We need a tracked firefighting water cannon robot for municipal and industrial brigades, to go where they won't send a crew: burning warehouses, gas cylinders, battery fires. An operator drives it by radio from a safe distance and has to see where it goes and where the jet lands. Plan on 40 a year. It has to pass factory doors and ride in a small truck: at most 1,500 long, 950 wide and 1,300 mm high without hoses, and 350 kg dry.

It takes two 65 mm hoses with Machino couplings and must also work on just one. I want 40 L/s at 10 bar at the nozzle, aimed at least 50 degrees to either side and from level to 75 degrees up, with jet and fog set remotely. It has to stand its ground while spraying; nobody will be there to chock it. It should do 1.2 m/s, climb a 30 degree ramp with 100 kg on its deck, and drag 50 m of two hoses, one of them charged. Customers have 48 V chargers; give it two hours at an average of 1.2 kW. Electrics to IP65. It must survive radiant heat even when the nozzle is shut, and frost after use. If the radio drops, driving and spraying must stop. A dead robot gets dragged out, so allow 2.5 kN on one rear towing point.

Build cost should stay near 30,000 euros, with no more than 15,000 of special tooling in total. We have our own sheet-metal, welding, machining, paint and assembly departments, and the usual outside firms for castings, forgings, mouldings, gears, springs, heat treatment and electronics.

---

**What the water does to the machine**

At 1 MPa water leaves at about (2 × 1 MPa / 1,000 kg/m³)^0.5 = 44.7 m/s, so 40 L/s pushes back with 1.79 kN. The nozzle sits 746 mm above the floor. A level jet therefore tips the robot rearward with 1,335 N m. I estimate 260 kg, with the centre of mass about 430 mm ahead of the rear end of the track's contact. That resists with only 1,100 N m.

Ballast loses: balance alone needs about 316 kg, and a margin of 1.3 needs 411 kg, over the 350 allowed. Folding legs would hold it, but it couldn't drive while spraying. I limit the pressure instead. A DN65 control valve allows 0.6 MPa with the jet level, rising to 1 MPa at 30 degrees. The level recoil falls to about 1.1 kN, at the price of flow: 40 × 0.6^0.5 = 31 L/s. The valve shuts without current.

**Tracks, and two drives in a narrow hull**

With 100 kg aboard, two tracks 150 wide with 792 mm on the ground press with 15 kPa on average, about what a standing person does.

Hose drag sets the steady pull. Fifty metres hold 166 kg of water; with 40 kg of hose and a friction of 0.5 that is 1,010 N. The ramp asks 360 kg × 9.81 × 0.5 = 1,766 N, or 101 N m a side, before rolling losses.

Each side gets a 1,500 W motor at 3,000 rpm and a 25:1 reducer: 4.77 × 25 × 0.9 = 107 N m, with 180 at peak. On the sprocket's 114.6 mm radius, both sides pull 1,870 N, or 3,140 at peak. Twelve teeth of 60 mm pitch give 1.44 m/s.

In-line gear units would need 112 + 180 + 43 = 335 mm each for reducer, motor and brake. The hull has 438 mm inside for two. Bevel-helical reducers turn the motors along the hull. The brakes hold 8 × 25 = 200 N m a side.

Two 6206 bearings in a flanged housing keep the track's pull off the reducer. Peak pull and track tension make about 2.5 kN, and half the loaded robot can add 1.8 kN upward: 3.1 kN together. The sprocket overhangs the outer bearing by 48 mm on a 46 mm spread, so that bearing sees 6.3 kN, against a static rating of about 11 kN.

**Running gear built on the bench**

Each side has a two-wheel bogie, two sprung arms with 40 mm of lift, two return rollers and an idler, between two 6 mm S355 plates. Four M10 bolts hold the frame to the hull, so a damaged frame comes off whole. Rigid wheels would be cheaper, but one would take most of a side's load on every sill.

A spring of 660 N keeps the track taut, with 240 N more from a die spring inside it. The die spring lets the idler give 12 mm under a blow.

**Steel low down, aluminium on top**

The hull is welded S235, with 6 mm sides and a 3 mm bent floor. Its weight helps against tipping, and it sits low for slopes. Deck, rails and hoods are 5052 sheet.

A 48 V, 60 Ah lithium battery holds 2.88 kWh and weighs 24 kg. Lead at 35 Wh/kg and half discharge would weigh 137 kg for the two hours and break the mass limit.

The monitor's pedestal stands above the battery, so a top hatch would mean removing the waterway at every change. The battery goes out through the belly on four long jack bolts.

**From two hoses to one jet**

Each inlet has a check valve, so one hose can work alone. From the inlet casting to the nozzle the bore is 62 mm or more, so 40 L/s runs at 13 m/s at most. A wider bore would lose less pressure but enlarge both swivels.

The breeching, two elbows and a return bend are A356 sand castings. The elbow turns on a 46 mm radius. A tube bend of 1.5 diameters needs 108 mm and would raise the jet by about 62 mm, and the tipping moment with it. The level pipes are 304 tube, 76.1 × 3; at 1 MPa their wall carries 12 MPa.

The nozzle's ring gap is 5.4 mm at the throat, about 925 mm². A toothed sleeve slides 25 mm between fog and jet.

**One swivel for pan and tilt**

Both axes use the same unit: a stainless spindle in two 6915 bearings, with a bronze wheel and a steel worm. Water pressure pushes along the spindle with 1 MPa × π/4 × 75² = 4.4 kN. The recoil loads the pan most with the jet 85 degrees up: its line then passes 147 mm from the upper bearing, so the lower one takes 1.79 × 147 / 36 = 7.3 kN across. With the weight and the worm's push I allow 8 kN. The bearings are rated 18 kN static.

The jet's line crosses both axes, so its recoil hardly turns them. Tilt must lift about 10 kg at 0.13 m, or 13 N m, plus seal friction. The gearmotor gives 3 × 52 × 0.44 = 69 N m; I rate it at 60. The worm's lead angle is 4.8 degrees, below the friction angle of greased bronze, so at rest it holds without a brake. Whether it creeps under the jet's vibration must be tested; if so, the gearmotors need brakes.

**Heat, frost and a lost signal**

The 30 mm square hoop over the hood is also the pipe to two cooling sprinklers. Its water is taken off before the control valve, so cooling runs with the nozzle shut. Automatic drains sit at both hoop feet, on the pedestal and under the feed pipe.

The stop button, brake-release switch and charging plug all lie in the contactor's coil circuit. When it opens, the drives lose power, the brakes fall in and the valve shuts. The controller opens it when the signal is lost. A pull handle frees both brakes for towing.

**What forty a year allows**

Laser cutting, bending, turning and milling need no dedicated tools. Casting dies would use up the tooling money; three sand patterns serve 160 castings a year because the elbow is used twice. Motors, reducers, tracks, dampers, control valve and motor drivers are bought.

**Cables, assembly and service**

Fire-sleeved loops run from the control box to the monitor, with slack for both axes. The loom parts at keyed plugs on deck, hood and box.

The hull is welded and coated first. Then come drives, panel, electronics and battery; track frames, tracks and covers; deck; the bench-tested waterway; and lastly hoods, control box and hoop. Bonnet and service lid open the way to the fuse, contactor, converters and battery plugs.

**Check against the brief**

- Size: met; 1,320 × 831 × about 1,130 mm.
- Mass: met on estimate. I carry 260 kg; adding up the pieces suggests about 294. The first one must be weighed.
- Flow: missed below 30 degrees of tilt, with 31 L/s at level. Is that enough, or do you want motor-driven folding legs, with spikes, and a robot that stands still for the full level jet? Spikes bite in soil but not in a warehouse's concrete; there the jet asks for a friction of 1,790 / (294 × 9.81) = 0.62, which must be tested first. From 30 degrees up, 40 L/s is to be tested; the throat needs 43 of the ideal 44.7 m/s. If the flow falls short, a longer stem widens the gap. I have yet to work out the pressure lost between inlets and nozzle, which the pump must add.
- Aim: met; 60 degrees each way, 0 to 85 up.
- Standing its ground: to be tested. At 260 kg the tipping margin is about 1.3 and the tracks need a friction of 0.47; at 294 kg, about 1.5 and 0.43. A jet aimed to the side also twists the robot, which asks for more friction. Ice or slick mud won't give that. The monitor board therefore needs a motion sensor, which isn't in the model yet. With it the board must build the pressure up slowly, compare the hull's motion with the tracks' and drop the pressure at the first slip. That costs reach. The valve takes 3 s for its full stroke, and a slow creep may escape the sensor, so how far the robot still slides must be tested.
- Speed: met, 1.44 m/s. Hose drag: met by the motors, 1,010 of 1,870 N; the tracks need a friction of 1,010 / (260 × 9.81) = 0.40, which the slip test must show.
- Ramp: to be tested. At 294 kg plus the load it asks 111 N m a side before rolling losses: under the peak of 180, but over the rated 107, so motor heating decides. If the motors get too hot, 29:1 reducers give 124 N m and still 1.24 m/s. The tracks need a friction of 0.58.
- Deck load: met when spread along the deck. All 1,000 N along one edge gives 1,000 × 167 / (1,129 × 4² / 6) = 55 MPa, against a yield of about 190. The same load on a short length of the edge is to be tested.
- Energy: met with a new battery; 2,880 / 1,200 = 2.4 h at 48 V. Aged to 80% it gives 1.9 h, a miss, so it must be replaced before it falls below 84%, or be larger.
- Chargers: open; the socket's circuit is laid out for 20 A. Do your customers' 48 V chargers suit lithium, and which plug do they have?
- Towing: met for a straight pull; 2,500 / (2 × 16 × 6) = 13 MPa of shear at the eye, where S235 yields at about 135. A pull at an angle is to be tested.
- Hoses: met, two Machino 65 couplings, either usable alone.
- Sight, and jet or fog by remote: missed for sight in thick smoke, otherwise to be tested. One camera looks ahead from the hull's nose, one beside the nozzle follows the jet, and an actuator moves the sleeve. Plain cameras don't see through thick smoke, so a thermal one must be added, and the video transmitter, which takes two cameras, changed for one that takes three. The receiver is rated for 1 km; its reach through walls, and the video's, needs a trial. The operator's handset and screen are still to be chosen.
- IP65 and radiant heat: to be tested.
- Stopping on lost radio: to be tested for the drives and the jet, missed for the cooling sprinklers. These have no valve of their own, so they keep running after a stop while a hose is charged. May they, to keep a stranded robot cool? If not, their feed needs a solenoid valve that shuts without current; its size, place and wiring are still to be worked out.
- Frost: to be tested; puddles about 11 mm deep stay below the drains of the pedestal and the hoop's legs.
- Cost and tooling: not costed. Shared swivels, three patterns and sheet-metal bodies serve it. Parts, labour and patterns must be priced against the 30,000 and 15,000 euros before release.

Weak spots: the sump under the drives leaves only about 73 mm of ground clearance. The robot must stand raised to lower its battery. Loose blocks could let it drop on whoever winds the bolts, so two drive-on ramps of welded steel, tied together across the floor, go with each robot. The bolt heads come down to 93 mm below the tracks; ramps 200 high leave 107 for a hand and a spanner. They rise at 15 degrees to a level stretch 1,100 long, with side lips of 30 mm. Their end stops stand 320 above that stretch, because the tracks could climb one that ends below the idler's axle, at 288. The ramps aren't drawn yet: their plates must be sized, and the first pair proved under load before anyone reaches under a robot on it. With a dead battery the robot must be winched up them by a tow eye, its brakes freed and then set again before anyone reaches under it. The idler's springs absorb about 47 J; a harder blow goes into the yoke and track, and needs a test.

I won't release the robot until the slip test is passed and the ramps are drawn and proved under load. The legs and the sprinkler valve wait for your answers, and the model that follows doesn't have them.

design.py (build123d, millimetres) builds the pieces and their assembly, and ends with product, the parts list, where each made piece names the folder of its shop programs. Its other words: bodies: what moves as one, the first standing still; joins: how the copies of a body hold; joints: a tree, each at 0 in the pose drawn; stops: copies that meet at the end of a range; loops: pins that close a linkage; couples: gears, screws, belts and cables; rolls: how it runs on the floor; springs: their two ends; cables: drawn only; order: each copy with the way it comes from, and how far; show: about six seconds of the product at work; along: threaded on before the wire is fixed; bends: pressed aside as the other moves; carries: the load of its use; yearly: how many are made in a year; spec: the ratings, loads, sizes and flows of such a product; drives: what moves each axis; tools: tool points with their payload. Part 1 of 5:

FILE: design.py
"""Tracked firefighting monitor robot. x forward, y left, z up; millimetres and degrees."""

from collections import defaultdict
from functools import cache
from math import acos, atan2, cos, degrees, dist, pi, radians, sin, tan

from build123d import *


UP, DOWN, FORE, AFT, LEFT, RIGHT = (0, 0, 1), (0, 0, -1), (1, 0, 0), (-1, 0, 0), (0, 1, 0), (0, -1, 0)
SIDES = (1, -1)  # left, right
CUT = Mode.SUBTRACT
G14, G212 = 13.157, 75.184  # ISO 228 pipe threads G1/4 and G2 1/2
PITCH = {3: 0.5, 4: 0.7, 5: 0.8, 6: 1, 8: 1.25, 10: 1.5, 12: 1.75, 16: 2, G14: 1.337, G212: 2.309}
CORE = {3: 2.5, 4: 3.3, 5: 4.2, 6: 5, 8: 6.8, 10: 8.5, 12: 10.2, 16: 14, G14: 11.8}
CLEAR = {4: 4.5, 5: 5.5, 6: 6.6, 8: 9, 10: 11, 12: 13, 16: 18}
CLINCH_HOLE = {3: 5.4, 4: 5.4, 5: 6.4, 6: 8.7}
GASKET_T, GASKET_FREE, STOP_D = 2, 3, {5: 10, 6: 12, 8: 14}  # silicone foam, squeezed by a third; every screw through it clamps on a steel stop ring
STOP_HOLE = {size: d - 0.4 for size, d in STOP_D.items()}  # the foam holds the rings while it is laid
BONDED_SEAL, PORT_STUD = {6: 1, 8: 1, 10: 1.5, G14: 1.5}, 11  # G1/4 fittings seal on one, as ISO 1179 has it
DOWEL_L = 16

# ---- Track: rubber, 150 x 60 x 42
TRACK_Y, TRACK_W, LINK, LINKS = 325, 150, 60, 42
TRACK_IN, TRACK_OUT, TREAD_H, GUIDE_H = 8, 7, 12, 16  # carcass inside and outside the pitch line
KNOB_W = TRACK_W / 5  # five staggered rows of tread knobs
SPROCKET_TEETH, SPROCKET_T = 12, 12
SPROCKET_R = SPROCKET_TEETH * LINK / 2 / pi
SPROCKET = (-434, SPROCKET_R + TRACK_OUT + TREAD_H)
WHEEL_R, ROLLER_R, WHEEL_HALF, GROOVE_HALF = 60, 40, 43, 25
WHEEL_Z = WHEEL_R + TRACK_IN + TRACK_OUT + TREAD_H
IDLER = (482, 288)

# ---- Suspension
PLATE_T, ARM_IN, FRAME_IN = 6, 45.5, 54  # arm and frame plates: inner faces from the track's middle
ARM_OUT, FRAME_OUT = ARM_IN + PLATE_T, FRAME_IN + PLATE_T
PIVOT_Z, ARM_X, BOGIE_X, ROLLER_X = 145, (20, 263), -165, (-225, 75)
ARM_AXLE, ARM_HORN, ARM_STOP, ARM_STOP_AT, ARM_SWING = (95, WHEEL_Z - PIVOT_Z), (10, 60), 48, -64, 22
BOGIE_HALF, BOGIE_STOP, BOGIE_SWING = 65, 43, 10
POST_D, SLEEVE_D, AXLE_SHOULDER = 19.85, 26, 28
AXLE_D, WHEEL_SEAT = 20.01, 46.98  # 20 k5 and 47 N7, for sealed 6204 bearings with C3 play
AXLE_CLIP_Z = AXLE_SHOULDER + 14  # a circlip DIN 471 20 x 1.2 outside each bearing
PILOT_HOLE, PILOT_D, PILOT_L = 15, 14.8, 5  # posts and axles stand in the plates on spigots
STUB_SPIGOT, STUB_PILOT = (20, 4), (14.4, 3)  # into the hull's side, and into the frame with room for the weld's pull
DAMPER_L, DAMPER_RISE, EYE_D, EYE_OD, EYE_HALF = 150, 6.5, 20, 32, 12  # each eye turns on a solid post: 100 MPa at full bump
SPRING_WIRE, SPRING_D, SPRING_SEAT, SPRING_L = 7, 42, 28, 90
FRAME_MOUNTS = [(-290, 190), (-60, 250), (224, 250), (375, 210)]
COVER_SCREWS = [(-340, 190), (-85, 175), (-20, 245), (180, 180), (205, 258), (425, 245)]
YOKE_BACK, YOKE_T, YOKE_H, LEG_H = 83, 15, 56, 40  # the yoke's back yields at 26 kN
TENSION_BACK, TENSION_BAR, TENSION_SCREW = 235.5, (30, 25), (12, 200)
TENSION_RISE = 4  # the tensioner climbs toward the idler, clear of the guide lugs of the track's top run
IDLER_STROKE, IDLER_RECOIL, SLIDER_D = 16, 12, 22  # forward it takes up 26 of slack; a blow drives it back on the recoil spring, as far as the seat's shoulder
IDLER_DRAW = 35  # the screw has this and the stroke to run; the track's lugs then pass over the idler with 15 of slack
TENSION_WIRE, TENSION_COIL, TENSION_COILS, TENSION_FREE, TENSION_FITTED = 5.6, 54, 5.5, 104.5, 63.5  # wire EN 10270-1 DH; 660 N, and 400 N at the end of the stroke
RECOIL_COIL, SEAT_GUIDE = (20, 40), 19.6  # a die spring ISO 10243 inside the tension spring, wound the other way
SEAT_T, SEAT_NOSE, SEAT_BORE, TENSION_WASHER, SPANNER_GAP = 6, 16.4, 12.5, 2.5, (260.5, 336.5, 250)

# ---- Side cover
COVER_Y, COVER_T, COVER_BEVEL, COVER_ANGLE = 412, 2, 12, 25  # its edge stays 5 outside the track
COVER = [(-455, 74), (381, 77), (489, 267), (458, 319), (-466, 208), (-503, 133)]

# ---- Hull
HULL_Y, BELLY_T, RIM_Z, RIM_T, RIM_W = 225, 3, 416, 10, 27
HULL_IN = HULL_Y - PLATE_T
TAIL_X, NOSE_X, BELLY_Z, SUMP_Z, SEAM_X = -526, 584, 150, 86, -262
SUMP_X, CHIN_X = (-467, -372, -308), 446
REAR_EYE, FRONT_EYE = (-584, 360), (672, 378)
SHELF_Z, AERIAL_X, AERIAL_Y, AERIAL_TOP = 350, -552, 190, 890
PANEL_Z, GUARD_T, GUARD_X, FUSE_Y, FUSE_Z = 307, 2, -550, 42, 220
STOP_Y, POWER_Y, METER_Y, RELEASE_Y, ISOLATOR_Y, CHARGE_Y = 188, 130, 62, -30, -125, -188
FUSES = {"24 V": FUSE_Y, "12 V": -FUSE_Y, "charge": -2 * FUSE_Y, "lamps": 0, "video": 2 * FUSE_Y}  # the last three lie behind the guard
GUARD_SCREWS = [(y, PANEL_Z) for y in (10, -80, -157)]
AERIAL_GLAND_Y, AERIAL_GLAND_Z, GLAND_D, SOCKET_D, BEZEL = 140, 380, 16, 25, 36
NOSE_CAMERA_Z, SUMP_DRAIN_X, DRAIN_BOSS_T = 380, -420, 8

# ---- Track drive; z runs outward from the hull's side
DRIVE_SPIGOT, DRIVE_FLANGE, DRIVE_PCD, DRIVE_BEARINGS, DRIVE_SEAL = 70, 10, 90, (-2, 44), 64
DRIVE_JOURNAL, DRIVE_SEAT = 30.01, 62.02  # 30 k6 and 62 H7, for 6206 bearings with C3 play
DRIVE_GROOVE = (74, 79.4)  # for an O-ring 75 x 2
SHAFT_IN, HUB_Z, HUB_L, HUB_PILOT, HUB_PCD = -76, 76, 42, 50, 72
KEY_W, KEY_H, KEY_SINK, DRIVE_KEY_L, DRIVE_KEYS = 8, 7, 4, 36, (-45, 96.5)
REDUCER_RATIO, REDUCER_W, REDUCER_FACE, MOTOR_RISE, MOTOR_L, MOTOR_BOLT = 25, 112, 67, 78, 180, 46
BRAKE_D, BRAKE_L, BRAKE_PCD, BRAKE_DISC_Z, BRAKE_LEVER = 105, 43, 90, (8, 14), 105
REDUCER_SCREWS = [(x, z) for x in (-42, 42) for z in (70, 120)]

# ---- Inside the hull
BATTERY_X, BATTERY_L, BATTERY_W, BATTERY_H, BAR_T, BATTERY_SCREW_Y = 205, 330, 290, 200, 12, 110
BATTERY_FEET = (-BATTERY_L / 2 - 13, BATTERY_L / 2 + 13)
HATCH_OPENING, HATCH_RIM_T, HATCH_LAND = (199, 155), 8, 24  # half length and width; the battery goes in and out through the belly
HATCH_TOP = BELLY_Z + BELLY_T - GASKET_T
HATCH_EDGE = [half + HATCH_LAND / 2 for half in HATCH_OPENING]
HATCH_SCREWS = [(k * HATCH_EDGE[0], s * HATCH_EDGE[1]) for k in (-1, 0, 1) for s in SIDES] + [(u * HATCH_EDGE[0], s * 56) for u in SIDES for s in SIDES]
JACK_BOLTS = [(u * HATCH_EDGE[0] / 2, s * HATCH_EDGE[1]) for u in SIDES for s in SIDES]  # hatch and battery are wound down and up on four long bolts
JACK_L, JACK_HEAD_IN = 260, 9  # each is a threaded rod, with a dome nut locked on as its head
JACK_DROP = 224  # a nut on each tip then lands on the rim, with the battery 11 below the belly
TRAY_X, TRAY_Y, TAB_Z, MOUNT_H, TRAY_T = (398, 530), 175, 286, 15, 4  # the tray lies ahead of the battery, under the service lid
TRAY_Z = TAB_Z + MOUNT_H + TRAY_T
DRIVER_X, DRIVER_Z, DRIVER_SCREWS = -197, 366, [(x, z) for x in (-65, 65) for z in (-21, 21)]
TRAY_UNITS = {"Main fuse": (408, -98, 48, 32, 34), "Contactor": (408, 0, 32, 48, 70), "Radio receiver": (408, 98, 48, 60, 26),
              "Converter 24 V": (478, -102, 48, 74, 32), "Control converter": (478, 0, 40, 52, 26), "Converter 12 V": (478, 102, 48, 74, 32),
              "Charge diode": (534, -60, 32, 32, 24), "Lamp relay": (534, 60, 32, 32, 30)}  # x, y, half the screws' distance, width, height
TRAY_ENDS = (377, 552)
SOCKET_X, SOCKET_H, DRIVER_T, DRIVER_SOCKETS = 13, 6, 38, (-55, -25, 20)
POLE_X, POLE_Y, POLE_H = 145, 60, 10  # in a step of the battery's top, where a hand reaches their plugs through the service lid

# ---- Boards, side by side in the control box
MAIN_BOARD, BOARD_Y = (110, 80), 43
MAIN_PLUGS = {"12 V": (-46, 22), "CAN left": (-47, 6), "CAN right": (-47, -7), "CAN monitor": (-47, -20), "stop": (-29, -33), "receiver": (29, -34),
              "coils": (47, 14), "tower": (47, -14)}
MONITOR_PLUGS = {"24 V": (-41, 22), "CAN": (-42, -10), "pan motor": (42, 18), "tilt motor": (42, -2), "pattern motor": (42, -22), "pan encoder": (-26, -34), "tilt encoder": (-9, -34), "pattern encoder": (8, -34), "pressure": (25, -34), "valve": (27, 34.5)}
MONITOR_BOARD, BOARD_T, BOARD_INSET, STANDOFF_H = (100, 80), 1.6, 5, 12

# ---- Deck and rails
DECK_T, DECK_X, DECK_Y = 4, (-540, 589), 385
DECK_LOW = RIM_Z + RIM_T + GASKET_T
DECK_Z = DECK_LOW + DECK_T
RAIL_Y, RAIL_TOP, RAIL_IN, RAIL_T, RAIL_GAP = 395, 546, 298, 3, (-281, 169)
RAIL_END_X, RAIL_END_L, STROBE_X, STROBE_Z, STROBE_SCREW = (-532, 551), 38, (-367, 401), 484, 50
LAMP_Y, LAMP_Z, LAMP_HOLE = 352, (DECK_Z + RAIL_TOP - RAIL_T) / 2, 16
RAIL_SCREWS, RAIL_SLOT_X, RAIL_SLOT = [(-518, 472), *((576 + 5 * k, 473 + 17 * k) for k in range(3))], (-555, *range(330, 571, 80)), (36, 12)
CHEEK_SLOT, CHEEK_PITCH = (22, 6), 16
RIM_SCREW_Y = 210
DECK_SCREWS = [(x, s * RIM_SCREW_Y) for x in (-470, -180, 0, 180, 350, 520) for s in SIDES] + [(x, s * 90) for x in (TAIL_X + 15, NOSE_X - 15) for s in SIDES]
DECK_SOCKETS, PLUG_L = [(x, s * 100) for x in (20, -90) for s in SIDES], 36  # signals, power, left and right lamps; the loom parts at deck, hood and control box
JUNCTION_X, JUNCTION_Y, JUNCTION, JUNCTION_SCREW, JUNCTION_PORTS, PORT_L = -20, 250, (80, 40, 26), 46, (-30, -10, 10, 30), 12  # each side's lamp leads meet in a box
LID_X, LID_OPENING, LID_LAND, LID_T = 418, (122, 155), 20, 3  # the service lid under the bonnet: half length and width of its opening
LID_EDGE = [half + LID_LAND / 2 for half in LID_OPENING]
LID_SCREWS = [(k * LID_EDGE[0] / 3, j * LID_EDGE[1] / 3) for k in (-3, -1, 1, 3) for j in (-3, -1, 1, 3) if 3 in (abs(k), abs(j))]

# ---- Hoods and control box
HOOD_T, HOOD_Y, HOOD_TOP, HOOD_SHOULDER, HOOD_CROWN = 2, 180, 607, 585, 145
HOOD_REAR, HOOD_BROW, HOOD_KNEE, HOOD_STEP = -491, -412, 560, 84
BONNET_TOP, BONNET_SHOULDER, BONNET_CROWN, BONNET_BROW, BONNET_NOSE, BONNET_KNEE = 568, 554, 164, 446, 516, 522
HOOD_SCREW_Y, HOOD_SCREW_X, BONNET_SCREW_X = 191, (-435, -225, 45), (200, 460)
BOX_X, BOX_Y, BOX_TOP, BOX_R = (-260, -80), 140, 805, 8
BOX_MID = sum(BOX_X) / 2
BOX_FOOT_T, BOX_LOW = 3, HOOD_TOP + GASKET_T
BOX_SCREWS = [(x, k * 110) for x in (BOX_X[0] - 12, BOX_X[1] + 12) for k in (-1, 0, 1)]
BOX_SOCKETS = [(-195, -55), (-172, -20), (-150, 20), (-105, -100)]
HOOD_SOCKETS, BOX_VENT, HOOD_SLOT_X, HOOD_SLOT = [(-135, 100), (-225, -100)], (-225, 105), -175, (120, 34)
SMALL_SOCKETS = {"tower": (-103, 108), "valve": (-115, -108), "pressure": (-150, -108), "video": (-185, -108)}  # M12

# ---- Rack with the sprinkler hoop
HOOP_X, HOOP_R, HOOP_Z, HOOP_TUBE, HOOP_WALL, FOOT_T, HOOP_SCREW, HOOP_SCREW_Y = -325, 198, 743, 30, 2, 10, 32, 204
POD_X, POD_L, POD_LOW, POD_TOP, POD_OUT, POD_T = -366, 190, 585, 725, 290, 2
POD_Y, POD_REAR = HOOP_R + HOOP_TUBE / 2, POD_X - POD_L / 2
RACK_SHELF_Z, POD_LID_H, TOWER_AT, VIDEO_Z, VIDEO_SCREW = 697, 38, (-322, 252), 675, 65
RISER_D, RISER_WALL, RISER_L, RISER_R, RISER_BEND, RISER_TIP, RISER_PORT = 20, 4, 98, 40, 45, 22, 74
RISER_COLLARS, COLLAR_D, COLLAR_L = (28, 54, 87), 25, 8
HOOP_TOP, FEED_Z, DRAIN_Z = HOOP_Z + HOOP_R + HOOP_TUBE / 2, 490, 457  # both legs and the pedestal drain at their feet
BOSS_L, BOSS_SPIGOT = 24, 12
SPRINKLER_STUD, SPRINKLER_IN, SEAL_NUT_H = 17, 10, 5  # a sprinkler is turned to its aim, up to half a turn in or out, and held there by its sealing nut

# ---- Waterway
BORE, PIPE_D, PIPE_Z = 62, 72, 520
FLANGE_D, FLANGE_T, FLANGE_HOLES = 116, 18, [(u, v) for u in (-20, 20) for v in (-45, 45)]
RECESS_D, RECESS_H = 72, 2.3  # for an O-ring 66 x 3, which the water presses outward
FLANGE_DOWELS, FLANGE_DOWEL_IN = [(u, 0) for u in (-48, 48)], 9  # two 8 mm dowels take the recoil's 300 N m with 3.1 kN each
CHECK_D, CHECK_L, CHECK_SEAT, CHECK_PIVOT, CHECK_SWING = 64, 12, 4, (2.5, 2), 80  # a check valve in each inlet
INLET_X, INLET_ANGLE, INLET_L, INLET_OUT, STUB_T, STUB_L = -410, 30, 122, 50, 10, 40
MAIN_D, MAIN_WALL, MAIN_SHORT, PEDESTAL_D, PEDESTAL_WALL = 76.1, 3, 27, 101.6, 4
MAIN_X = INLET_X + INLET_OUT
PAN_X, PAN_Z, HEAD_H, HEAD_T, GAUGE_DROP = 203, 600, 32, 10, 13.5
PEDESTAL_SCREWS = [(u, v) for u in (-52, 52) for v in (-96, 96)]
SADDLE_SCREWS = [(MAIN_X + 26, s * 62) for s in SIDES]
TAKE_OFF_X, SENSOR_X = -165, 90  # cooling water before the control valve, the pressure transmitter after it
FEED_DRAIN_X = -250  # a drain for the water between the check valves and the shut control valve
VALVE_X, VALVE_L, VALVE_D, VALVE_PCD, VALVE_FLANGE_T = -45, 150, 117, 145, 12  # a lugged wafer between flanges drilled to EN 1092 DN65 PN16
VALVE_RECESS, VALVE_PILOT = 82, (60, 108, 50)  # for O-rings 76 x 3; the pilot's length, reach and height

# ---- Swivel, the same for pan and tilt; z runs with the water from its base
SWIVEL_D, SWIVEL_PCD, BASE_T, SWIVEL_TOP, SWIVEL_H, SWIVEL_ROOM = 138, 126, 10, 76, 84, 111
SPINDLE_D, SPINDLE_FLANGE, SPINDLE_RIM, SPINDLE_PCD, SPINDLE_SPIGOT, SPINDLE_SHOULDER = 75, 114, 128, 96, 10, 80
SWIVEL_BEARINGS, SWIVEL_BEARING_W = (18, 54), 16  # at 1 MPa: 7.9 kN across and 4.4 kN along, against a static rating of 18 kN
SWIVEL_JOURNAL, SWIVEL_SEAT = 75.01, 105.02  # 75 k6 and 105 H7, for 6915 bearings with C3 play
SWIVEL_SEAL, SPIGOT_GROOVE, WEEP_R, WEEP_Z, WEEP_D = (90, 5), (107.8, 12, 14.7), 46, 5, 4  # a lip seal 80 x 90 x 5 on top, an O-ring 107 x 2 below
BASE_DOWELS = [(k * 180 + 20) for k in (0, 1)]  # angles on the bolt circle
END_STOP_R, END_STOP_IN, OVERRUN = 62, 9, 3  # a pin in the housing meets the spindle's rim just past each limit
MODULE, WORM_TEETH, WORM_D, WORM_Z, WORM_FACE, BACKLASH = 2, 52, 24, 44, 14, 0.3
WORM_Y, WORM_LEAD = -(MODULE * WORM_TEETH + WORM_D) / 2, pi * MODULE
WORM_HELIX, WORM_HALF = degrees(atan2(MODULE, WORM_D)), 18
TUNNEL_HALF, TUNNEL_OUT, WORM_SHOULDER, TANG, END_COVER_T = 64, -88, 54.8, 5, 3
WORM_JOURNAL = 15.01  # 15 k6
MOTOR_PLATE_T, GEARHEAD, GEARHEAD_OFFSET, GEARHEAD_BOLT, GEARHEAD_L = 8, 70, 15, 29, 39
PLATE_SCREWS = [(u, v) for u in (-16, 16) for v in (-18, 18)]
WHEEL_KEY = (6, 6, 16)

# ---- Monitor
ELBOW_FOOT, ELBOW_FACE, ELBOW_R = 62, 64, 46
TILT_AHEAD, TILT_Z, ELEVATION = 155, PAN_Z + SWIVEL_H + ELBOW_FOOT, 38
RETURN_FACE, RETURN_BEND, RETURN_T = ELBOW_FOOT + SWIVEL_H, 164, 11
PAN_RANGE, TILT_RANGE, SLEEVE_STROKE = 60, (0, 85), 25  # the controller's limits; the worms lock themselves, and the sleeve goes from fog to jet

# ---- Nozzle; z runs along the jet from the elbow's face
NOZZLE_D, NOZZLE_L, NOZZLE_FLANGE, NOZZLE_SEALS = 80, 122, 9, (82, 98)
SEAL_GROOVE, GUIDE_Z, GUIDE_GROOVE, GUIDE_W = 74.7, (59, 107), 77, 9.7  # O-rings 74 x 3, squeezed 12%, between two guide rings
SPIDER_D, SPIDER_T, SPIDER_SEAT, BAFFLE_D, BAFFLE_Z = 65, 10, 8, 64, 127.7
SLEEVE_Z, SLEEVE_OD, FOG_TEETH, FOG_H, SLEEVE_FLAT = (30, 130), 128, 24, 8, 56
BRACKET_T, ACTUATOR_UP, ACTUATOR_Z, CAMERA_AT = 6, 82, 84, (-115, -45)
ACTUATOR_SCREWS = [(u * 23, ACTUATOR_Z + v * 17) for u in SIDES for v in SIDES]


# ======== Modelling helpers

def at(x, y, z, way=UP, across=None):
    """A place whose z points along way."""
    return Location(Plane((x, y, z), across or (FORE if abs(way[0]) < 0.9 else LEFT), way))


def polar(r, angle):
    return r * cos(radians(angle)), r * sin(radians(angle))


def circle_of(count, pcd, z, way=UP, start=0):
    return [at(*polar(pcd / 2, start + k * 360 / count), z, way) for k in range(count)]


def face_of(edges, plane=Plane.XY):
    face = Face(Wire(edges))
    return plane * (face if face.normal_at().Z > 0 else -face)


def outline(corners, plane=Plane.XY):
    """A sketch through (u, v) or (u, v, corner radius)."""
    ends = []
    for before, (u, v, *r), after in zip([corners[-1], *corners], corners, [*corners[1:], corners[0]]):
        p = Vector(u, v)
        a, b = (Vector(*before[:2]) - p).normalized(), (Vector(*after[:2]) - p).normalized()
        half = radians(a.get_angle(b)) / 2
        ends.append((p + a * (r[0] / tan(half)), p + (a + b).normalized() * (r[0] / sin(half) - r[0]), p + b * (r[0] / tan(half))) if r else (p,))
    edges = []
    for this, following in zip(ends, [*ends[1:], ends[0]]):
        edges += [Edge.make_three_point_arc(*this)] if len(this) == 3 else []
        edges += [Edge.make_line(this[-1], following[0])] if (this[-1] - following[0]).length > 1e-6 else []
    return face_of(edges, plane)


def tangents(circles):
    """For a band laid anticlockwise round (u, v, radius): the angle of each straight's outward normal."""
    return [degrees(atan2(b[1] - a[1], b[0] - a[0]) - acos((a[2] - b[2]) / dist(a[:2], b[:2]))) for a, b in zip(circles, [*circles[1:], circles[0]])]


def wrapped(circles, plane=Plane.XY):
    """The sketch inside that band; a negative radius makes a hollow corner."""
    normals, edges = tangents(circles), []
    on = lambda c, angle: Vector(*c[:2]) + Vector(*polar(c[2], angle))
    for k, c in enumerate(circles):
        a, b = normals[k - 1], normals[k]
        sweep = (b - a) % 360 - (360 if c[2] < 0 else 0)
        edges += [Edge.make_three_point_arc(on(c, a), on(c, a + sweep / 2), on(c, b)), Edge.make_line(on(c, b), on(circles[(k + 1) % len(circles)], b))]
    return face_of(edges, plane)


def half_section(*corners):
    """The sketch of a turned piece, through (diameter, z) or (diameter, z, chamfer)."""
    points, flat = [], [Vector(c[0] / 2, c[1]) for c in corners]
    for k, c in enumerate(corners):
        near = (flat[k - 1], flat[(k + 1) % len(flat)])
        points += [flat[k] + (n - flat[k]).normalized() * c[2] for n in near] if len(c) == 3 else [flat[k]]
    return outline([(p.X, p.Y) for p in points], Plane.XZ)


def ring(bore, d, z0, z1):
    return half_section((bore, z0), (d, z0), (d, z1), (bore, z1))


def folded(rows, t, r, plane=Plane.XY):
    """Bent sheet. Rows (u, v, w0, w1): the corners of its section, with the metal on the left, and how far each reaches along the bends."""
    points = [Vector(u, v) for u, v, *_ in rows]
    ways = [(b - a).normalized() for a, b in zip(points, points[1:])]
    turns = [0, *(atan2(a.cross(b).Z, a.dot(b)) for a, b in zip(ways, ways[1:])), 0]
    setback = [(r + t * (turn > 0)) * tan(abs(turn) / 2) for turn in turns]
    lift, solids = lambda p, w: p + Vector(0, 0, w), []
    for k, way in enumerate(ways):
        left, a, b = Vector(-way.Y, way.X), points[k] + way * setback[k], points[k + 1] - way * setback[k + 1]
        solids.append(Solid.extrude(Face(Wire.make_polygon([lift(a, rows[k][2]), lift(b, rows[k + 1][2]), lift(b, rows[k + 1][3]), lift(a, rows[k][3])])), left * t))
        if abs(turn := turns[k + 1]) > 1e-6:
            w0, w1 = rows[k + 1][2:]
            edge = Face(Wire.make_polygon([lift(b, w0), lift(b + left * t, w0), lift(b + left * t, w1), lift(b, w1)]))
            solids.append(Solid.revolve(edge, abs(degrees(turn)), Axis(b + left * (r + t if turn > 0 else -r), UP if turn > 0 else DOWN)))
    return solids[0].fuse(*solids[1:]).clean().solid().transform_shape(plane.reverse_transform)


def flanged(corners, t, r, length, angle):
    """A panel, its face on z = 0, with a flange folded down from each edge of an anticlockwise outline."""
    solids = [Solid.extrude(outline(corners), (0, 0, -t))]
    setback = (r + t) * tan(radians(angle) / 2)
    for a, b in zip(corners, [*corners[1:], corners[0]]):
        way, span = (Vector(*b) - Vector(*a)).normalized(), (t / 2, dist(a, b) - t / 2)
        du, dv = polar(length, -angle)
        solids.append(folded([(setback + du, dv, *span), (setback, 0, *span), (-t, 0, *span)], t, r, Plane(b, (way.Y, -way.X, 0), -way)))
    return solids[0].fuse(*solids[1:]).clean()


def block(x0, x1, y0, y1, z0, z1, mode=Mode.ADD, r=0):
    """A box in the part being built; r rounds its upright edges."""
    extrude(outline([(x, y, r) if r else (x, y) for x, y in ((x0, y0), (x1, y0), (x1, y1), (x0, y1))], Plane.XY.offset(z0)), z1 - z0, mode=mode)


def rod(d, length, *places, mode=Mode.ADD):
    """Cylinders that rise from each place."""
    with Locations(*places):
        Cylinder(d / 2, length, align=(Align.CENTER, Align.CENTER, Align.MIN), mode=mode)


def drilled(d, depth, *places):
    """Holes that go down from each place."""
    with Locations(*places):
        Cylinder(d / 2, depth, align=(Align.CENTER, Align.CENTER, Align.MAX), mode=CUT)


def tapped(d, depth, *places):
    """Blind threads, drilled three pitches deeper."""
    core, deep = CORE[d], depth + 3 * PITCH[d]
    hole = Solid.revolve(half_section((0, 0), (d, 0), (d, -depth), (core, -depth), (core, -deep), (0, -deep - 0.3 * core)), 360, Axis.Z)
    add([place * hole for place in places], mode=CUT)


def slot(length, width, place, depth, mode=CUT):
    """A round-ended slot along the place's x, going down from it."""
    half = (length - width) / 2
    extrude(wrapped([(-half, 0, width / 2), (half, 0, width / 2)], Plane(place)), -depth, mode=mode)


def on_face(points, z, way=UP):
    return [at(x, y, z, way) for x, y in points]


def board_holes(size, x=0, y=0):
    return [(x + u * (size[0] / 2 - BOARD_INSET), y + v * (size[1] / 2 - BOARD_INSET)) for u in SIDES for v in SIDES]


# ======== Track line

FRONT_WHEEL = (ARM_X[1] + ARM_AXLE[0], WHEEL_Z)
PITCH_LINE = [(*SPROCKET, SPROCKET_R), (*FRONT_WHEEL, WHEEL_R + TRACK_IN), (*IDLER, WHEEL_R + TRACK_IN)]
TOP_RUN = tangents(PITCH_LINE)[2]
ROLLERS = [(x, SPROCKET[1] + (SPROCKET_R - TRACK_IN - ROLLER_R - (x - SPROCKET[0]) * cos(radians(TOP_RUN))) / sin(radians(TOP_RUN))) for x in ROLLER_X]
TENSION_AT = tuple(a - b for a, b in zip(IDLER, polar(TENSION_BACK, TENSION_RISE)))
HORNS = [(x + ARM_HORN[0], PIVOT_Z + ARM_HORN[1]) for x in ARM_X]
DAMPER_RUN = polar(DAMPER_L, -DAMPER_RISE)
ANCHORS = [(x - DAMPER_RUN[0], z - DAMPER_RUN[1]) for x, z in HORNS]
POSTS = [(x + u, PIVOT_Z + v) for x in ARM_X for u, v in ((0, 0), polar(ARM_STOP, ARM_STOP_AT))] + ANCHORS + [(BOGIE_X, PIVOT_Z), (BOGIE_X, PIVOT_Z + BOGIE_STOP)]


def along_track(share):
    """The place on the pitch line that lies this share of the way round from under the sprocket: x along it, y outward."""
    normals, runs = tangents(PITCH_LINE), []
    for k, a in enumerate(PITCH_LINE):
        b, after = PITCH_LINE[(k + 1) % 3], normals[(k + 1) % 3]
        runs += [(a, normals[k], 0, (dist(a[:2], b[:2]) ** 2 - (a[2] - b[2]) ** 2) ** 0.5), (b, normals[k], 1, radians((after - normals[k]) % 360) * b[2])]
    s = share % 1 * sum(run[3] for run in runs)
    for (x, z, r), normal, curved, length in runs:
        if s <= length:
            return Pos(x, z) * Rot(0, 0, normal - 90 + curved * degrees(s / r)) * Pos(0 if curved else -s, r)
        s -= length


# ======== Hull: MIG-welded steel

@cache
def make_hull_side():
    """Drawn in x and height; it carries both tow eyes."""
    with BuildPart() as part:
        with BuildSketch():
            add(outline([(TAIL_X - 6, 156, 20), (SUMP_X[0] - 5, SUMP_Z - 6, 20), (SUMP_X[1] + 4, SUMP_Z - 6, 20), (SUMP_X[2] + 4, BELLY_Z - 6, 20), (CHIN_X + 4, BELLY_Z - 6, 20), (NOSE_X + 6, 295, 20), (FRONT_EYE[0] + 30, 360, 20), (FRONT_EYE[0] + 30, 406, 20),
                         (NOSE_X, RIM_Z), (TAIL_X, RIM_Z), (TAIL_X - 16, 397, 10), (REAR_EYE[0] - 34, 394, 26), (REAR_EYE[0] - 34, 340, 26), (TAIL_X - 6, 282, 20)]))
            with Locations(SPROCKET):
                Circle(57)
        extrude(amount=PLATE_T / 2, both=True)
        top = PLATE_T / 2
        drilled(36, PLATE_T, at(*REAR_EYE, top))
        drilled(30, PLATE_T, at(*FRONT_EYE, top))
        drilled(DRIVE_SPIGOT, PLATE_T, at(*SPROCKET, top))
        drilled(6, PLATE_T, *[Pos(*SPROCKET) * p for p in circle_of(6, DRIVE_PCD, top)])
        drilled(CLEAR[10], PLATE_T, *[at(SPROCKET[0] + x, SPROCKET[1] + z, top) for x, z in REDUCER_SCREWS])
        drilled(STUB_SPIGOT[0] + 0.2, PLATE_T, *on_face(FRAME_MOUNTS, top))
        drilled(CLEAR[6], PLATE_T, *[at(DRIVER_X + x, DRIVER_Z + z, top) for x, z in DRIVER_SCREWS])
    return part.part


PANEL_HOLES = [(y, PANEL_Z) for y in (STOP_Y, POWER_Y, RELEASE_Y, ISOLATOR_Y, CHARGE_Y)]
FUSE_HOLES = [(y, FUSE_Z) for y in FUSES.values()]


@cache
def make_hull_tail():
    section = [(TAIL_X, RIM_Z), (TAIL_X, 160), (SUMP_X[0], SUMP_Z), (SUMP_X[1], SUMP_Z), (SUMP_X[2], BELLY_Z), (SEAM_X, BELLY_Z)]
    with BuildPart() as part:
        add(folded([(*p, -HULL_IN, HULL_IN) for p in section], BELLY_T, BELLY_T, Plane.XZ))
        drilled(22.5, BELLY_T, *[at(TAIL_X, y, z, AFT) for y, z in [*PANEL_HOLES, (METER_Y, PANEL_Z), *FUSE_HOLES]])
        drilled(CLINCH_HOLE[5], BELLY_T, *[at(TAIL_X, y, z, AFT) for y, z in GUARD_SCREWS])
        drilled(GLAND_D + 0.5, BELLY_T, *[at(TAIL_X, y, AERIAL_GLAND_Z, AFT) for y in (AERIAL_GLAND_Y, 0)])
        drilled(15, BELLY_T, at(SUMP_DRAIN_X, 0, SUMP_Z, DOWN))
    return part.part


@cache
def make_drain_boss():
    with BuildPart() as part:
        revolve(ring(G14, 32, 0, DRAIN_BOSS_T), Axis.Z)  # G1/4, under the hull's lowest point
    return part.part


def hatch_outline(grow, t, place=Pos(), mode=Mode.ADD, opening=HATCH_OPENING):
    """The belly's opening or the deck's, grown all round."""
    u, v = (half + grow for half in opening)
    extrude(outline([(a * u, b * v, 6 + grow / 2) for a, b in ((-1, -1), (1, -1), (1, 1), (-1, 1))], Plane(place)), t, mode=mode)


@cache
def make_hull_floor():
    section = [(SEAM_X, BELLY_Z), (CHIN_X, BELLY_Z), (NOSE_X, 298), (NOSE_X, RIM_Z)]
    with BuildPart() as part:
        add(folded([(*p, -HULL_IN, HULL_IN) for p in section], BELLY_T, BELLY_T, Plane.XZ))
        hatch_outline(HATCH_LAND + 2, BELLY_T, Pos(BATTERY_X, 0, BELLY_Z), CUT)
        drilled(GLAND_D + 0.5, BELLY_T, at(NOSE_X, 0, NOSE_CAMERA_Z, FORE))
    return part.part


@cache
def make_hatch_rim():
    with BuildPart() as part:
        hatch_outline(HATCH_LAND + 8, HATCH_RIM_T)
        hatch_outline(0, HATCH_RIM_T, mode=CUT)
        drilled(6, HATCH_RIM_T, *on_face(HATCH_SCREWS, HATCH_RIM_T))
        drilled(8, HATCH_RIM_T, *on_face(JACK_BOLTS, HATCH_RIM_T))
    return part.part


@cache
def make_hatch_gasket():
    with BuildPart() as part:
        hatch_outline(HATCH_LAND, GASKET_FREE)
        hatch_outline(0, GASKET_FREE, mode=CUT)
        drilled(STOP_HOLE[6], GASKET_FREE, *on_face(HATCH_SCREWS, GASKET_FREE))
        drilled(STOP_HOLE[8], GASKET_FREE, *on_face(JACK_BOLTS, GASKET_FREE))
    return part.part


@cache
def make_battery_hatch():
    with BuildPart() as part:
        hatch_outline(HATCH_LAND, -BELLY_T)
        drilled(7, BELLY_T, *on_face(HATCH_SCREWS, 0))
        drilled(CLEAR[8], BELLY_T, *on_face(JACK_BOLTS, 0))
    return part.part


HOOP_SCREWS = [(HOOP_X + u * HOOP_SCREW, s * HOOP_SCREW_Y) for s in SIDES for u in SIDES]
RIM_HOLES = DECK_SCREWS + HOOP_SCREWS + [(PAN_X + u, v) for u, v in PEDESTAL_SCREWS]
CROSS_X, CROSS_W = [PAN_X + s * PEDESTAL_SCREWS[0][0] for s in SIDES], 40


def rim_frame(t, hole):
    block(TAIL_X, NOSE_X, -HULL_Y, HULL_Y, 0, t, r=3)
    stations = [TAIL_X + RIM_W, *(x + s * CROSS_W / 2 for x in CROSS_X for s in (-1, 1)), NOSE_X - RIM_W]
    for x0, x1 in zip(stations[::2], stations[1::2]):
        block(x0, x1, RIM_W - HULL_Y, HULL_Y - RIM_W, 0, t, CUT, r=10)
    for s in SIDES:
        block(HOOP_X - 48, HOOP_X + 48, *sorted((s * (HOOP_SCREW_Y - 12), s * RIM_SCREW_Y)), 0, t, r=5)  # under the hoop's feet
    drilled(hole, t, *on_face(RIM_HOLES, t))


@cache
def make_hull_rim():
    with BuildPart() as part:
        rim_frame(RIM_T, 8)
    return part.part


@cache
def make_deck_gasket():
    with BuildPart() as part:
        rim_frame(GASKET_FREE, STOP_HOLE[8])
    return part.part


def square_tube(size, wall, plane=Plane.XY):
    square = lambda half, r: outline([(u * half, v * half, r) for u, v in ((-1, -1), (1, -1), (1, 1), (-1, 1))], plane)
    return square(size / 2, 2 * wall).cut(square(size / 2 - wall, wall)).face()


@cache
def make_cross_tube():
    with BuildPart() as part:
        extrude(square_tube(CROSS_W, 2), HULL_IN, both=True)  # takes the monitor's recoil
        drilled(5, 2, at(0, -CROSS_W / 2, 0, RIGHT))  # vent
    return part.part


@cache
def make_battery_bar():
    with BuildPart() as part:
        block(-13, 13, -BATTERY_W / 2, BATTERY_W / 2, 0, BAR_T)
        drilled(8, BAR_T, *[at(0, s * BATTERY_SCREW_Y, BAR_T) for s in SIDES])
    return part.part


@cache
def make_tray_tab():
    with BuildPart() as part:
        extrude(outline([(-15, -14, 8), (15, -14, 8), (20, HULL_IN - TRAY_Y), (-20, HULL_IN - TRAY_Y)]), -PLATE_T)
        drilled(6, PLATE_T, Pos())
    return part.part


STUB_H = TRACK_Y - FRAME_OUT - HULL_Y


@cache
def make_frame_stub():
    (spigot, sunk), (pilot, proud) = STUB_SPIGOT, STUB_PILOT
    with BuildPart() as part:
        revolve(half_section((0, -sunk), (spigot, -sunk, 0.5), (spigot, 0), (32, 0, 1), (32, STUB_H, 1), (pilot, STUB_H), (pilot, STUB_H + proud, 0.5), (0, STUB_H + proud)), Axis.Z)
        tapped(10, 26, at(0, 0, STUB_H + proud))
    return part.part


@cache
def make_aerial_shelf():
    with BuildPart() as part:
        block(AERIAL_X - 16, TAIL_X, -HULL_IN, HULL_IN, -PLATE_T, 0)
        drilled(CLEAR[10], PLATE_T, *[at(AERIAL_X, s * AERIAL_Y, 0) for s in SIDES])
    return part.part


@cache
def make_rear_guard():
    """It frames the switches, which seal on the hull behind it, and covers the branch fuses."""
    face = TAIL_X - GUARD_T
    section = [(face, 330), (face, 283), (GUARD_X, 266), (GUARD_X, 172), (TAIL_X - 3, 154)]
    with BuildPart() as part:
        add(folded([(*p, 2 - HULL_IN, HULL_IN - 2) for p in section], GUARD_T, GUARD_T, Plane.XZ))
        drilled(32, GUARD_T, *[at(face, y, z, AFT) for y, z in PANEL_HOLES])
        block(face, TAIL_X, POWER_Y - BEZEL / 2 - 1, POWER_Y + BEZEL / 2 + 1, PANEL_Z - BEZEL / 2 + 1, PANEL_Z + BEZEL / 2 - 1, CUT)
        block(face, TAIL_X, METER_Y - 27, METER_Y + 27, PANEL_Z - 17, PANEL_Z + 17, CUT)
        drilled(CLEAR[5], GUARD_T, *[at(face, y, z, AFT) for y, z in GUARD_SCREWS])
        drilled(20, GUARD_T, *[at(GUARD_X, y, z, AFT) for y, z in FUSE_HOLES[:2]])
        for y in range(50, 200, 46):
            for place in [at(GUARD_X, s * y, z, AFT) for s in SIDES for z in (189, 250)]:
                slot(30, 7, place, GUARD_T)
    return part.part


@cache
def make_electronics_tray():
    with BuildPart() as part:
        block(*TRAY_ENDS, -TRAY_Y - 15, TRAY_Y + 15, -TRAY_T, 0, r=10)
        drilled(CLEAR[6], TRAY_T, *[at(x, s * TRAY_Y, 0) for x in TRAY_X for s in SIDES])
        drilled(4, TRAY_T, *[at(x, y + s * half, 0) for x, y, half, _, _ in TRAY_UNITS.values() for s in SIDES])
    return part.part


# ======== Track drive

def drive_housing_section():
    end = DRIVE_SEAL + 8
    return half_section((DRIVE_SEAT, -5.5, 0.5), (DRIVE_SPIGOT - 0.2, -5.5, 0.5), (DRIVE_SPIGOT - 0.2, 0), (106, 0, 0.5), (106, DRIVE_FLANGE, 0.5), (76, DRIVE_FLANGE), (76, end, 2),
                        (47, end, 0.8), (47, DRIVE_SEAL), (43, DRIVE_SEAL), (43, DRIVE_BEARINGS[1] + 16), (DRIVE_SEAT, DRIVE_BEARINGS[1] + 16))


@cache
def make_drive_housing():
    with BuildPart() as part:
        revolve(drive_housing_section(), Axis.Z)
        revolve(ring(*DRIVE_GROOVE, 0, 1.5), Axis.Z, mode=CUT)
        drilled(CLEAR[6], DRIVE_FLANGE, *circle_of(6, DRIVE_PCD, DRIVE_FLANGE, start=30))
    return part.part


@cache
def make_drive_shaft():
    collar, end = (DRIVE_BEARINGS[0] + 16, DRIVE_BEARINGS[1]), HUB_Z + HUB_L - 1
    with BuildPart() as part:
        revolve(half_section((0, SHAFT_IN), (24.97, SHAFT_IN, 1), (24.97, -5), (DRIVE_JOURNAL, -5, 0.8), (DRIVE_JOURNAL, collar[0]), (36, collar[0], 0.5), (36, collar[1], 0.5), (DRIVE_JOURNAL, collar[1]),
                             (DRIVE_JOURNAL, HUB_Z, 0.8), (24.97, HUB_Z), (24.97, end, 1), (0, end)), Axis.Z)
        tapped(10, 22, at(0, 0, end))
        for z in DRIVE_KEYS:
            slot(DRIVE_KEY_L, KEY_W, at(12.5, 0, z, FORE, UP), KEY_SINK)  # DIN 6885 A 8 x 7
    return part.part


SPROCKET_SEAT = TRACK_Y - HULL_Y - SPROCKET_T / 2
KEYWAY_TO = 12.5 + KEY_H - KEY_SINK + 0.3


@cache
def make_sprocket_hub():
    end = HUB_Z + HUB_L
    with BuildPart() as part:
        revolve(half_section((25, HUB_Z, 0.4), (90, HUB_Z, 1), (90, SPROCKET_SEAT, 0.5), (HUB_PILOT - 0.3, SPROCKET_SEAT), (HUB_PILOT - 0.3, end, 1), (25, end, 0.5)), Axis.Z)
        block(0, KEYWAY_TO, -KEY_W / 2, KEY_W / 2, HUB_Z, end, CUT)
        drilled(8, SPROCKET_SEAT - HUB_Z, *circle_of(6, HUB_PCD, SPROCKET_SEAT, start=30))
    return part.part


@cache
def make_sprocket():
    root, tip = SPROCKET_R - TRACK_IN, SPROCKET_R + 9
    with BuildPart() as part:
        with BuildSketch():
            Circle(root)
            with PolarLocations(0, SPROCKET_TEETH):
                add(outline([(root - 6, -15), (tip, -6, 4), (tip, 6, 4), (root - 6, 15)]))
            with PolarLocations(72, 6):
                Circle(22, mode=CUT)
            Circle(HUB_PILOT / 2, mode=CUT)
        extrude(amount=SPROCKET_T)
        drilled(CLEAR[8], SPROCKET_T, *circle_of(6, HUB_PCD, SPROCKET_T, start=30))
    return part.part


@cache
def make_hub_washer():
    with BuildPart() as part:
        revolve(ring(CLEAR[10], 42, 0, PLATE_T), Axis.Z)
    return part.part


# ======== Suspension

FRAME_WINDOWS = [(76, 28, -232, 188), (76, 30, -60, 211), (80, 46, 182, 221), (50, 20, 155, 266), (90, 20, 112, 181), (44, 30, 80, 214)]

@cache
def make_frame_plate():
    legs = [p for x in ARM_X for p in ((x - 32, 160, 15), (x + 2, 84, 15), (x + 40, 84, 15), (x + 44, 160, 15))]
    top, nose, fork = PLATE_T / 2, IDLER[0] + 36, SLIDER_D + 0.3
    with BuildPart() as part:
        extrude(outline([(-362, 168, 15), (BOGIE_X - 48, 156, 20), (BOGIE_X, 112, 25), (BOGIE_X + 48, 156, 20), *legs, (405, 186, 20), (nose, 258, 10), (nose, 316, 10), (IDLER[0] - 13, 324, 40), (-362, 230, 15)]), top, both=True)
        drilled(PILOT_HOLE, PLATE_T, *on_face(POSTS + ROLLERS + FRAME_MOUNTS, top))
        drilled(CLEAR[10], PLATE_T, at(*TENSION_AT, top))
        drilled(6, PLATE_T, *on_face(COVER_SCREWS, top))
        slot(2 * (nose - IDLER[0] + IDLER_DRAW + 1) + fork, fork, at(*IDLER, top) * Rot(0, 0, TENSION_RISE) * Pos(nose - IDLER[0], 0), PLATE_T)  # the idler's slider runs here
        block(*SPANNER_GAP, 340, -top, top, CUT, r=10)  # a spanner reaches both tension nuts from the side
        for x, z in HORNS:
            slot(56, 32, at(x - 12, z, top), PLATE_T)  # the horn pin's screw swings here
        for length, width, x, z in FRAME_WINDOWS:
            slot(length, width, at(x, z, top), PLATE_T)
    return part.part


def arc_slot(radius, start, sweep, width):
    with BuildSketch() as sketch:
        with BuildLine(mode=Mode.PRIVATE) as line:
            CenterArc((0, 0), radius, start, sweep)
        SlotArc(line.wire(), width)
    return sketch.sketch


def stop_slot(radius, start, swing):
    """The curved slot whose ends meet the stop post."""
    width = 21
    spare = degrees(((width - POST_D) / 2 - 0.1) / radius)
    return arc_slot(radius, start + spare, swing - 2 * spare, width)


@cache
def make_arm_plate():
    top = PLATE_T / 2
    with BuildPart() as part:
        extrude(wrapped([(*polar(ARM_STOP, ARM_STOP_AT - ARM_SWING), 20), (*ARM_AXLE, 18), (66, 20, -34), (*ARM_HORN, 17), (0, 0, 23)]), top, both=True)
        extrude(stop_slot(ARM_STOP, ARM_STOP_AT - ARM_SWING, ARM_SWING), top, both=True, mode=CUT)
        drilled(SLEEVE_D, PLATE_T, at(0, 0, top))
        drilled(PILOT_HOLE, PLATE_T, *on_face([ARM_AXLE, ARM_HORN], top))
    return part.part


@cache
def make_bogie_plate():
    top, axles = PLATE_T / 2, [(s * BOGIE_HALF, ARM_AXLE[1]) for s in (-1, 1)]
    with BuildPart() as part:
        extrude(wrapped([(*axles[0], 19), (0, -80, -40), (*axles[1], 19), (*polar(BOGIE_STOP, 90 - BOGIE_SWING), 19), (*polar(BOGIE_STOP, 90 + BOGIE_SWING), 19)]), top, both=True)
        extrude(stop_slot(BOGIE_STOP, 90 - BOGIE_SWING, 2 * BOGIE_SWING), top, both=True, mode=CUT)
        drilled(SLEEVE_D, PLATE_T, at(0, 0, top))
        drilled(PILOT_HOLE, PLATE_T, *on_face(axles, top))
    return part.part


def tapped_ends(half):
    tapped(10, 22, at(0, 0, half), at(0, 0, -half, DOWN))


def both_halves(half):
    """A half section that is the same at both ends, from its upper half."""
    return half_section(*half, *[(d, -z, *c) for d, z, *c in half[::-1]])


def piloted(half):
    return [(PILOT_D, half), (PILOT_D, half + PILOT_L, 0.5), (0, half + PILOT_L)]


def post(half):
    revolve(both_halves([(POST_D, half, 0.4), *piloted(half)]), Axis.Z)
    tapped_ends(half + PILOT_L)


@cache
def make_frame_post():
    with BuildPart() as part:
        post(FRAME_IN)  # pivot and stop of the arms, and anchor of the dampers
    return part.part


@cache
def make_horn_pin():
    with BuildPart() as part:
        post(ARM_IN)
    return part.part


@cache
def make_frame_spacer():
    """The bolts that hold the frame to the hull pass through it."""
    end = FRAME_IN + PILOT_L / 2
    with BuildPart() as part:
        revolve(both_halves([(20, FRAME_IN, 0.3), (PILOT_D, FRAME_IN), (PILOT_D, end, 0.4), (CLEAR[10], end)]), Axis.Z)
    return part.part


@cache
def make_pivot_sleeve():
    end, neck, step = FRAME_IN - 0.4, SLEEVE_D - 0.2, ARM_IN - 0.2
    with BuildPart() as part:
        revolve(half_section((20, -end, 0.5), (neck, -end, 0.5), (neck, -step), (32, -step), (32, step), (neck, step), (neck, end, 0.5), (20, end, 0.5)), Axis.Z)
    return part.part


def axle(half):
    groove, land = (AXLE_CLIP_Z, AXLE_CLIP_Z + 1.3), 19.9
    revolve(both_halves([(25, AXLE_SHOULDER, 0.3), (AXLE_D, AXLE_SHOULDER), (AXLE_D, groove[0]), (19, groove[0]), (19, groove[1]), (land, groove[1]), (land, half, 0.4), *piloted(half)]), Axis.Z)
    tapped_ends(half + PILOT_L)


@cache
def make_wheel_axle():
    with BuildPart() as part:
        axle(ARM_IN)
    return part.part


@cache
def make_roller_axle():
    with BuildPart() as part:
        axle(FRAME_IN)
    return part.part


def twin_wheel(radius, waist):
    """Two rims that straddle the track's guide lugs, with a seat for a 6204 in each."""
    half = [(32, AXLE_SHOULDER - 0.1), (WHEEL_SEAT, AXLE_SHOULDER - 0.1), (WHEEL_SEAT, WHEEL_HALF, 0.5), (2 * radius, WHEEL_HALF, 2), (2 * radius, GROOVE_HALF), (waist, GROOVE_HALF)]
    revolve(both_halves(half), Axis.Z)


@cache
def make_wheel():
    with BuildPart() as part:
        twin_wheel(WHEEL_R, 54)
        drilled(22, 2 * WHEEL_HALF, *circle_of(6, 84, WHEEL_HALF))
    return part.part


@cache
def make_return_roller():
    with BuildPart() as part:
        twin_wheel(ROLLER_R, 42)
    return part.part


SPACER_FROM = EYE_HALF + 0.2


def damper_spacer(end):
    """It lies loose on the post and keeps a damper's eye in the middle."""
    length = end - 0.2 - SPACER_FROM
    revolve(half_section((20.2, 0), (26, 0, 0.5), (26, length, 0.5), (20.2, length)), Axis.Z)


@cache
def make_horn_spacer():
    with BuildPart() as part:
        damper_spacer(ARM_IN)
    return part.part


@cache
def make_anchor_spacer():
    with BuildPart() as part:
        damper_spacer(FRAME_IN)
    return part.part


@cache
def make_tension_yoke():
    """The back of the yoke, on which the springs bear; its legs are welded to its front face."""
    with BuildPart() as part:
        block(-YOKE_H / 2, YOKE_H / 2, -ARM_OUT, ARM_OUT, 0, YOKE_T, r=3)
        drilled(SEAT_NOSE + 0.4, YOKE_T, at(0, 0, YOKE_T))
    return part.part


@cache
def make_yoke_leg():
    """Its fork pushes the idler's axle, which lies on z."""
    fork = PILOT_HOLE + 0.2
    with BuildPart() as part:
        block(YOKE_T - YOKE_BACK, 6, -LEG_H / 2, LEG_H / 2, -PLATE_T / 2, PLATE_T / 2)
        slot(40 + fork, fork, at(20, 0, PLATE_T / 2), PLATE_T)
    return part.part


SLIDER_L, SEAT_END = FRAME_OUT + 0.5 - ARM_OUT, TENSION_FITTED + YOKE_T + IDLER_STROKE


@cache
def make_idler_slider():
    flange = FRAME_IN - ARM_OUT - 0.3
    with BuildPart() as part:
        revolve(half_section((CLEAR[10], 0), (32, 0, 0.3), (32, flange, 0.3), (SLIDER_D, flange), (SLIDER_D, SLIDER_L, 0.4), (CLEAR[10], SLIDER_L)), Axis.Z)
    return part.part


@cache
def make_spring_seat():
    """The yoke slides on its nose: forward when a wheel rises, and back under a blow until it meets the shoulder."""
    shoulder = TENSION_FITTED - IDLER_RECOIL
    with BuildPart() as part:
        revolve(half_section((SEAT_BORE, -SEAT_T), (TENSION_COIL, -SEAT_T, 0.5), (TENSION_COIL, 0, 0.5), (SEAT_GUIDE, 0), (SEAT_GUIDE, shoulder), (SEAT_NOSE, shoulder), (SEAT_NOSE, SEAT_END, 0.3), (SEAT_BORE, SEAT_END)), Axis.Z)
    return part.part


@cache
def make_tension_spring():
    with BuildPart() as part:
        revolve(ring(TENSION_COIL - 2 * TENSION_WIRE, TENSION_COIL, 0, TENSION_FITTED), Axis.Z)
    return part.part


@cache
def make_tension_bar():
    w, h = TENSION_BAR
    with BuildPart() as part:
        block(-w / 2, w / 2, -h / 2, h / 2, -FRAME_IN, FRAME_IN)
        drilled(TENSION_SCREW[0], w, at(w / 2, 0, 0, FORE))
        tapped_ends(FRAME_IN)
    return part.part


@cache
def make_side_cover_right():
    with BuildPart() as part:
        add(flanged(COVER, COVER_T, COVER_T, COVER_BEVEL, COVER_ANGLE))
        drilled(CLEAR[6], COVER_T, *on_face(COVER_SCREWS, 0))
    return part.part


@cache
def make_side_cover_left():
    return mirror(make_side_cover_right(), Plane.XY)


# ======== Deck, hoods and control box: TIG-welded aluminium

HOOD_SCREWS = [(x, s * HOOD_SCREW_Y) for x in HOOD_SCREW_X for s in SIDES]
BOARD_SCREWS = board_holes(MAIN_BOARD, BOX_MID, BOARD_Y) + board_holes(MONITOR_BOARD, BOX_MID, -BOARD_Y)
BONNET_SCREWS = [(x, s * HOOD_SCREW_Y) for x in BONNET_SCREW_X for s in SIDES]
JUNCTION_SCREWS = [(JUNCTION_X + u * JUNCTION_SCREW, s * JUNCTION_Y) for s in SIDES for u in SIDES]
LID_HOLES = [(LID_X + u, v) for u, v in LID_SCREWS]


@cache
def make_deck():
    with BuildPart() as part:
        block(*DECK_X, -DECK_Y, DECK_Y, -DECK_T, 0, r=3)
        drilled(CLEAR[8], DECK_T, *on_face(RIM_HOLES, 0))
        drilled(CLINCH_HOLE[5], DECK_T, *on_face(HOOD_SCREWS + BONNET_SCREWS + LID_HOLES, 0))
        drilled(CLINCH_HOLE[4], DECK_T, *on_face(JUNCTION_SCREWS, 0))
        drilled(CLINCH_HOLE[6], DECK_T, *on_face(SADDLE_SCREWS, 0))
        drilled(SOCKET_D + 0.5, DECK_T, *on_face(DECK_SOCKETS, 0))
        hatch_outline(0, -DECK_T, Pos(LID_X, 0), CUT, LID_OPENING)
    return part.part


@cache
def make_service_lid():
    with BuildPart() as part:
        hatch_outline(LID_LAND, LID_T, opening=LID_OPENING)
        drilled(CLEAR[5] + 0.5, LID_T, *on_face(LID_SCREWS, LID_T))
    return part.part


@cache
def make_lid_gasket():
    with BuildPart() as part:
        hatch_outline(LID_LAND, GASKET_FREE, opening=LID_OPENING)
        hatch_outline(0, GASKET_FREE, mode=CUT, opening=LID_OPENING)
        drilled(STOP_HOLE[5], GASKET_FREE, *on_face(LID_SCREWS, GASKET_FREE))
    return part.part


@cache
def make_rail_left():
    low, knee, bevel = DECK_LOW - RAIL_T, RAIL_TOP - 22, 22
    rows = [(RAIL_Y - 32, low, *DECK_X), (RAIL_Y, low, *DECK_X), (RAIL_Y, knee, -554, 620), (RAIL_Y - bevel, RAIL_TOP, -575, 627), (RAIL_IN, RAIL_TOP, -592, 627)]
    slope = Plane((0, RAIL_Y, knee), FORE, (0, 1, 1))
    with BuildPart() as part:
        add(folded(rows, RAIL_T, RAIL_T, Plane.YZ))
        x0, x1 = RAIL_GAP
        extrude(outline([(x0, -16), (x0 - 10, -26), (x1 + 10, -26), (x1, -16)], slope), -RAIL_T - 1, mode=CUT)
        extrude(outline([(x0 - 10, -26), (x0 - 10, -40), (x1 + 10, -40), (x1 + 10, -26)], slope), -RAIL_T - 5, mode=CUT)
        block(x0 - 10, x1 + 10, RAIL_IN, RAIL_Y - bevel, RAIL_TOP - RAIL_T - 1, RAIL_TOP, CUT)
        for x in STROBE_X:
            drilled(CLINCH_HOLE[4], RAIL_T, *[at(x + s * STROBE_SCREW, RAIL_Y, STROBE_Z, LEFT) for s in SIDES])
            drilled(10, RAIL_T, at(x, RAIL_Y, STROBE_Z, LEFT))
        drilled(CLINCH_HOLE[4], RAIL_T, *[at(x, RAIL_Y, z, LEFT) for x, z in RAIL_SCREWS])
        for x in RAIL_SLOT_X:
            slot(*RAIL_SLOT, at(x, 340, RAIL_TOP), RAIL_T)
    return part.part


@cache
def make_rail_right():
    return mirror(make_rail_left(), Plane.XZ)


@cache
def make_rail_end():
    """Closes the rail and carries a lamp; the same either way up."""
    half, web = LAMP_Z - DECK_Z, RAIL_Y - RAIL_T - LAMP_Y
    inner, notch = RAIL_IN + 2 - LAMP_Y, 22
    with BuildPart() as part:
        add(folded([(-RAIL_END_L, inner, -half, half), (RAIL_T, inner, -half, half), (RAIL_T, web - notch, -half, half), (RAIL_T, web, notch - half, half - notch)], RAIL_T, RAIL_T))
        drilled(LAMP_HOLE + 0.5, RAIL_T, at(0, 0, 0, AFT))
        for k in (-1, 0, 1):
            slot(*CHEEK_SLOT, at(-RAIL_END_L / 2 - 2, inner, k * CHEEK_PITCH, RIGHT), RAIL_T)
    return part.part


def hood_shell(half_rows):
    """A hat section along x from its left half, foot first."""
    return folded(half_rows + [(-y, *rest) for y, *rest in half_rows[::-1]], HOOD_T, HOOD_T, Plane.YZ)


def brow(z):
    """x of the hood's sloping back at this height."""
    return HOOD_BROW + (HOOD_REAR - HOOD_BROW) * (HOOD_TOP - z) / (HOOD_TOP - HOOD_KNEE)
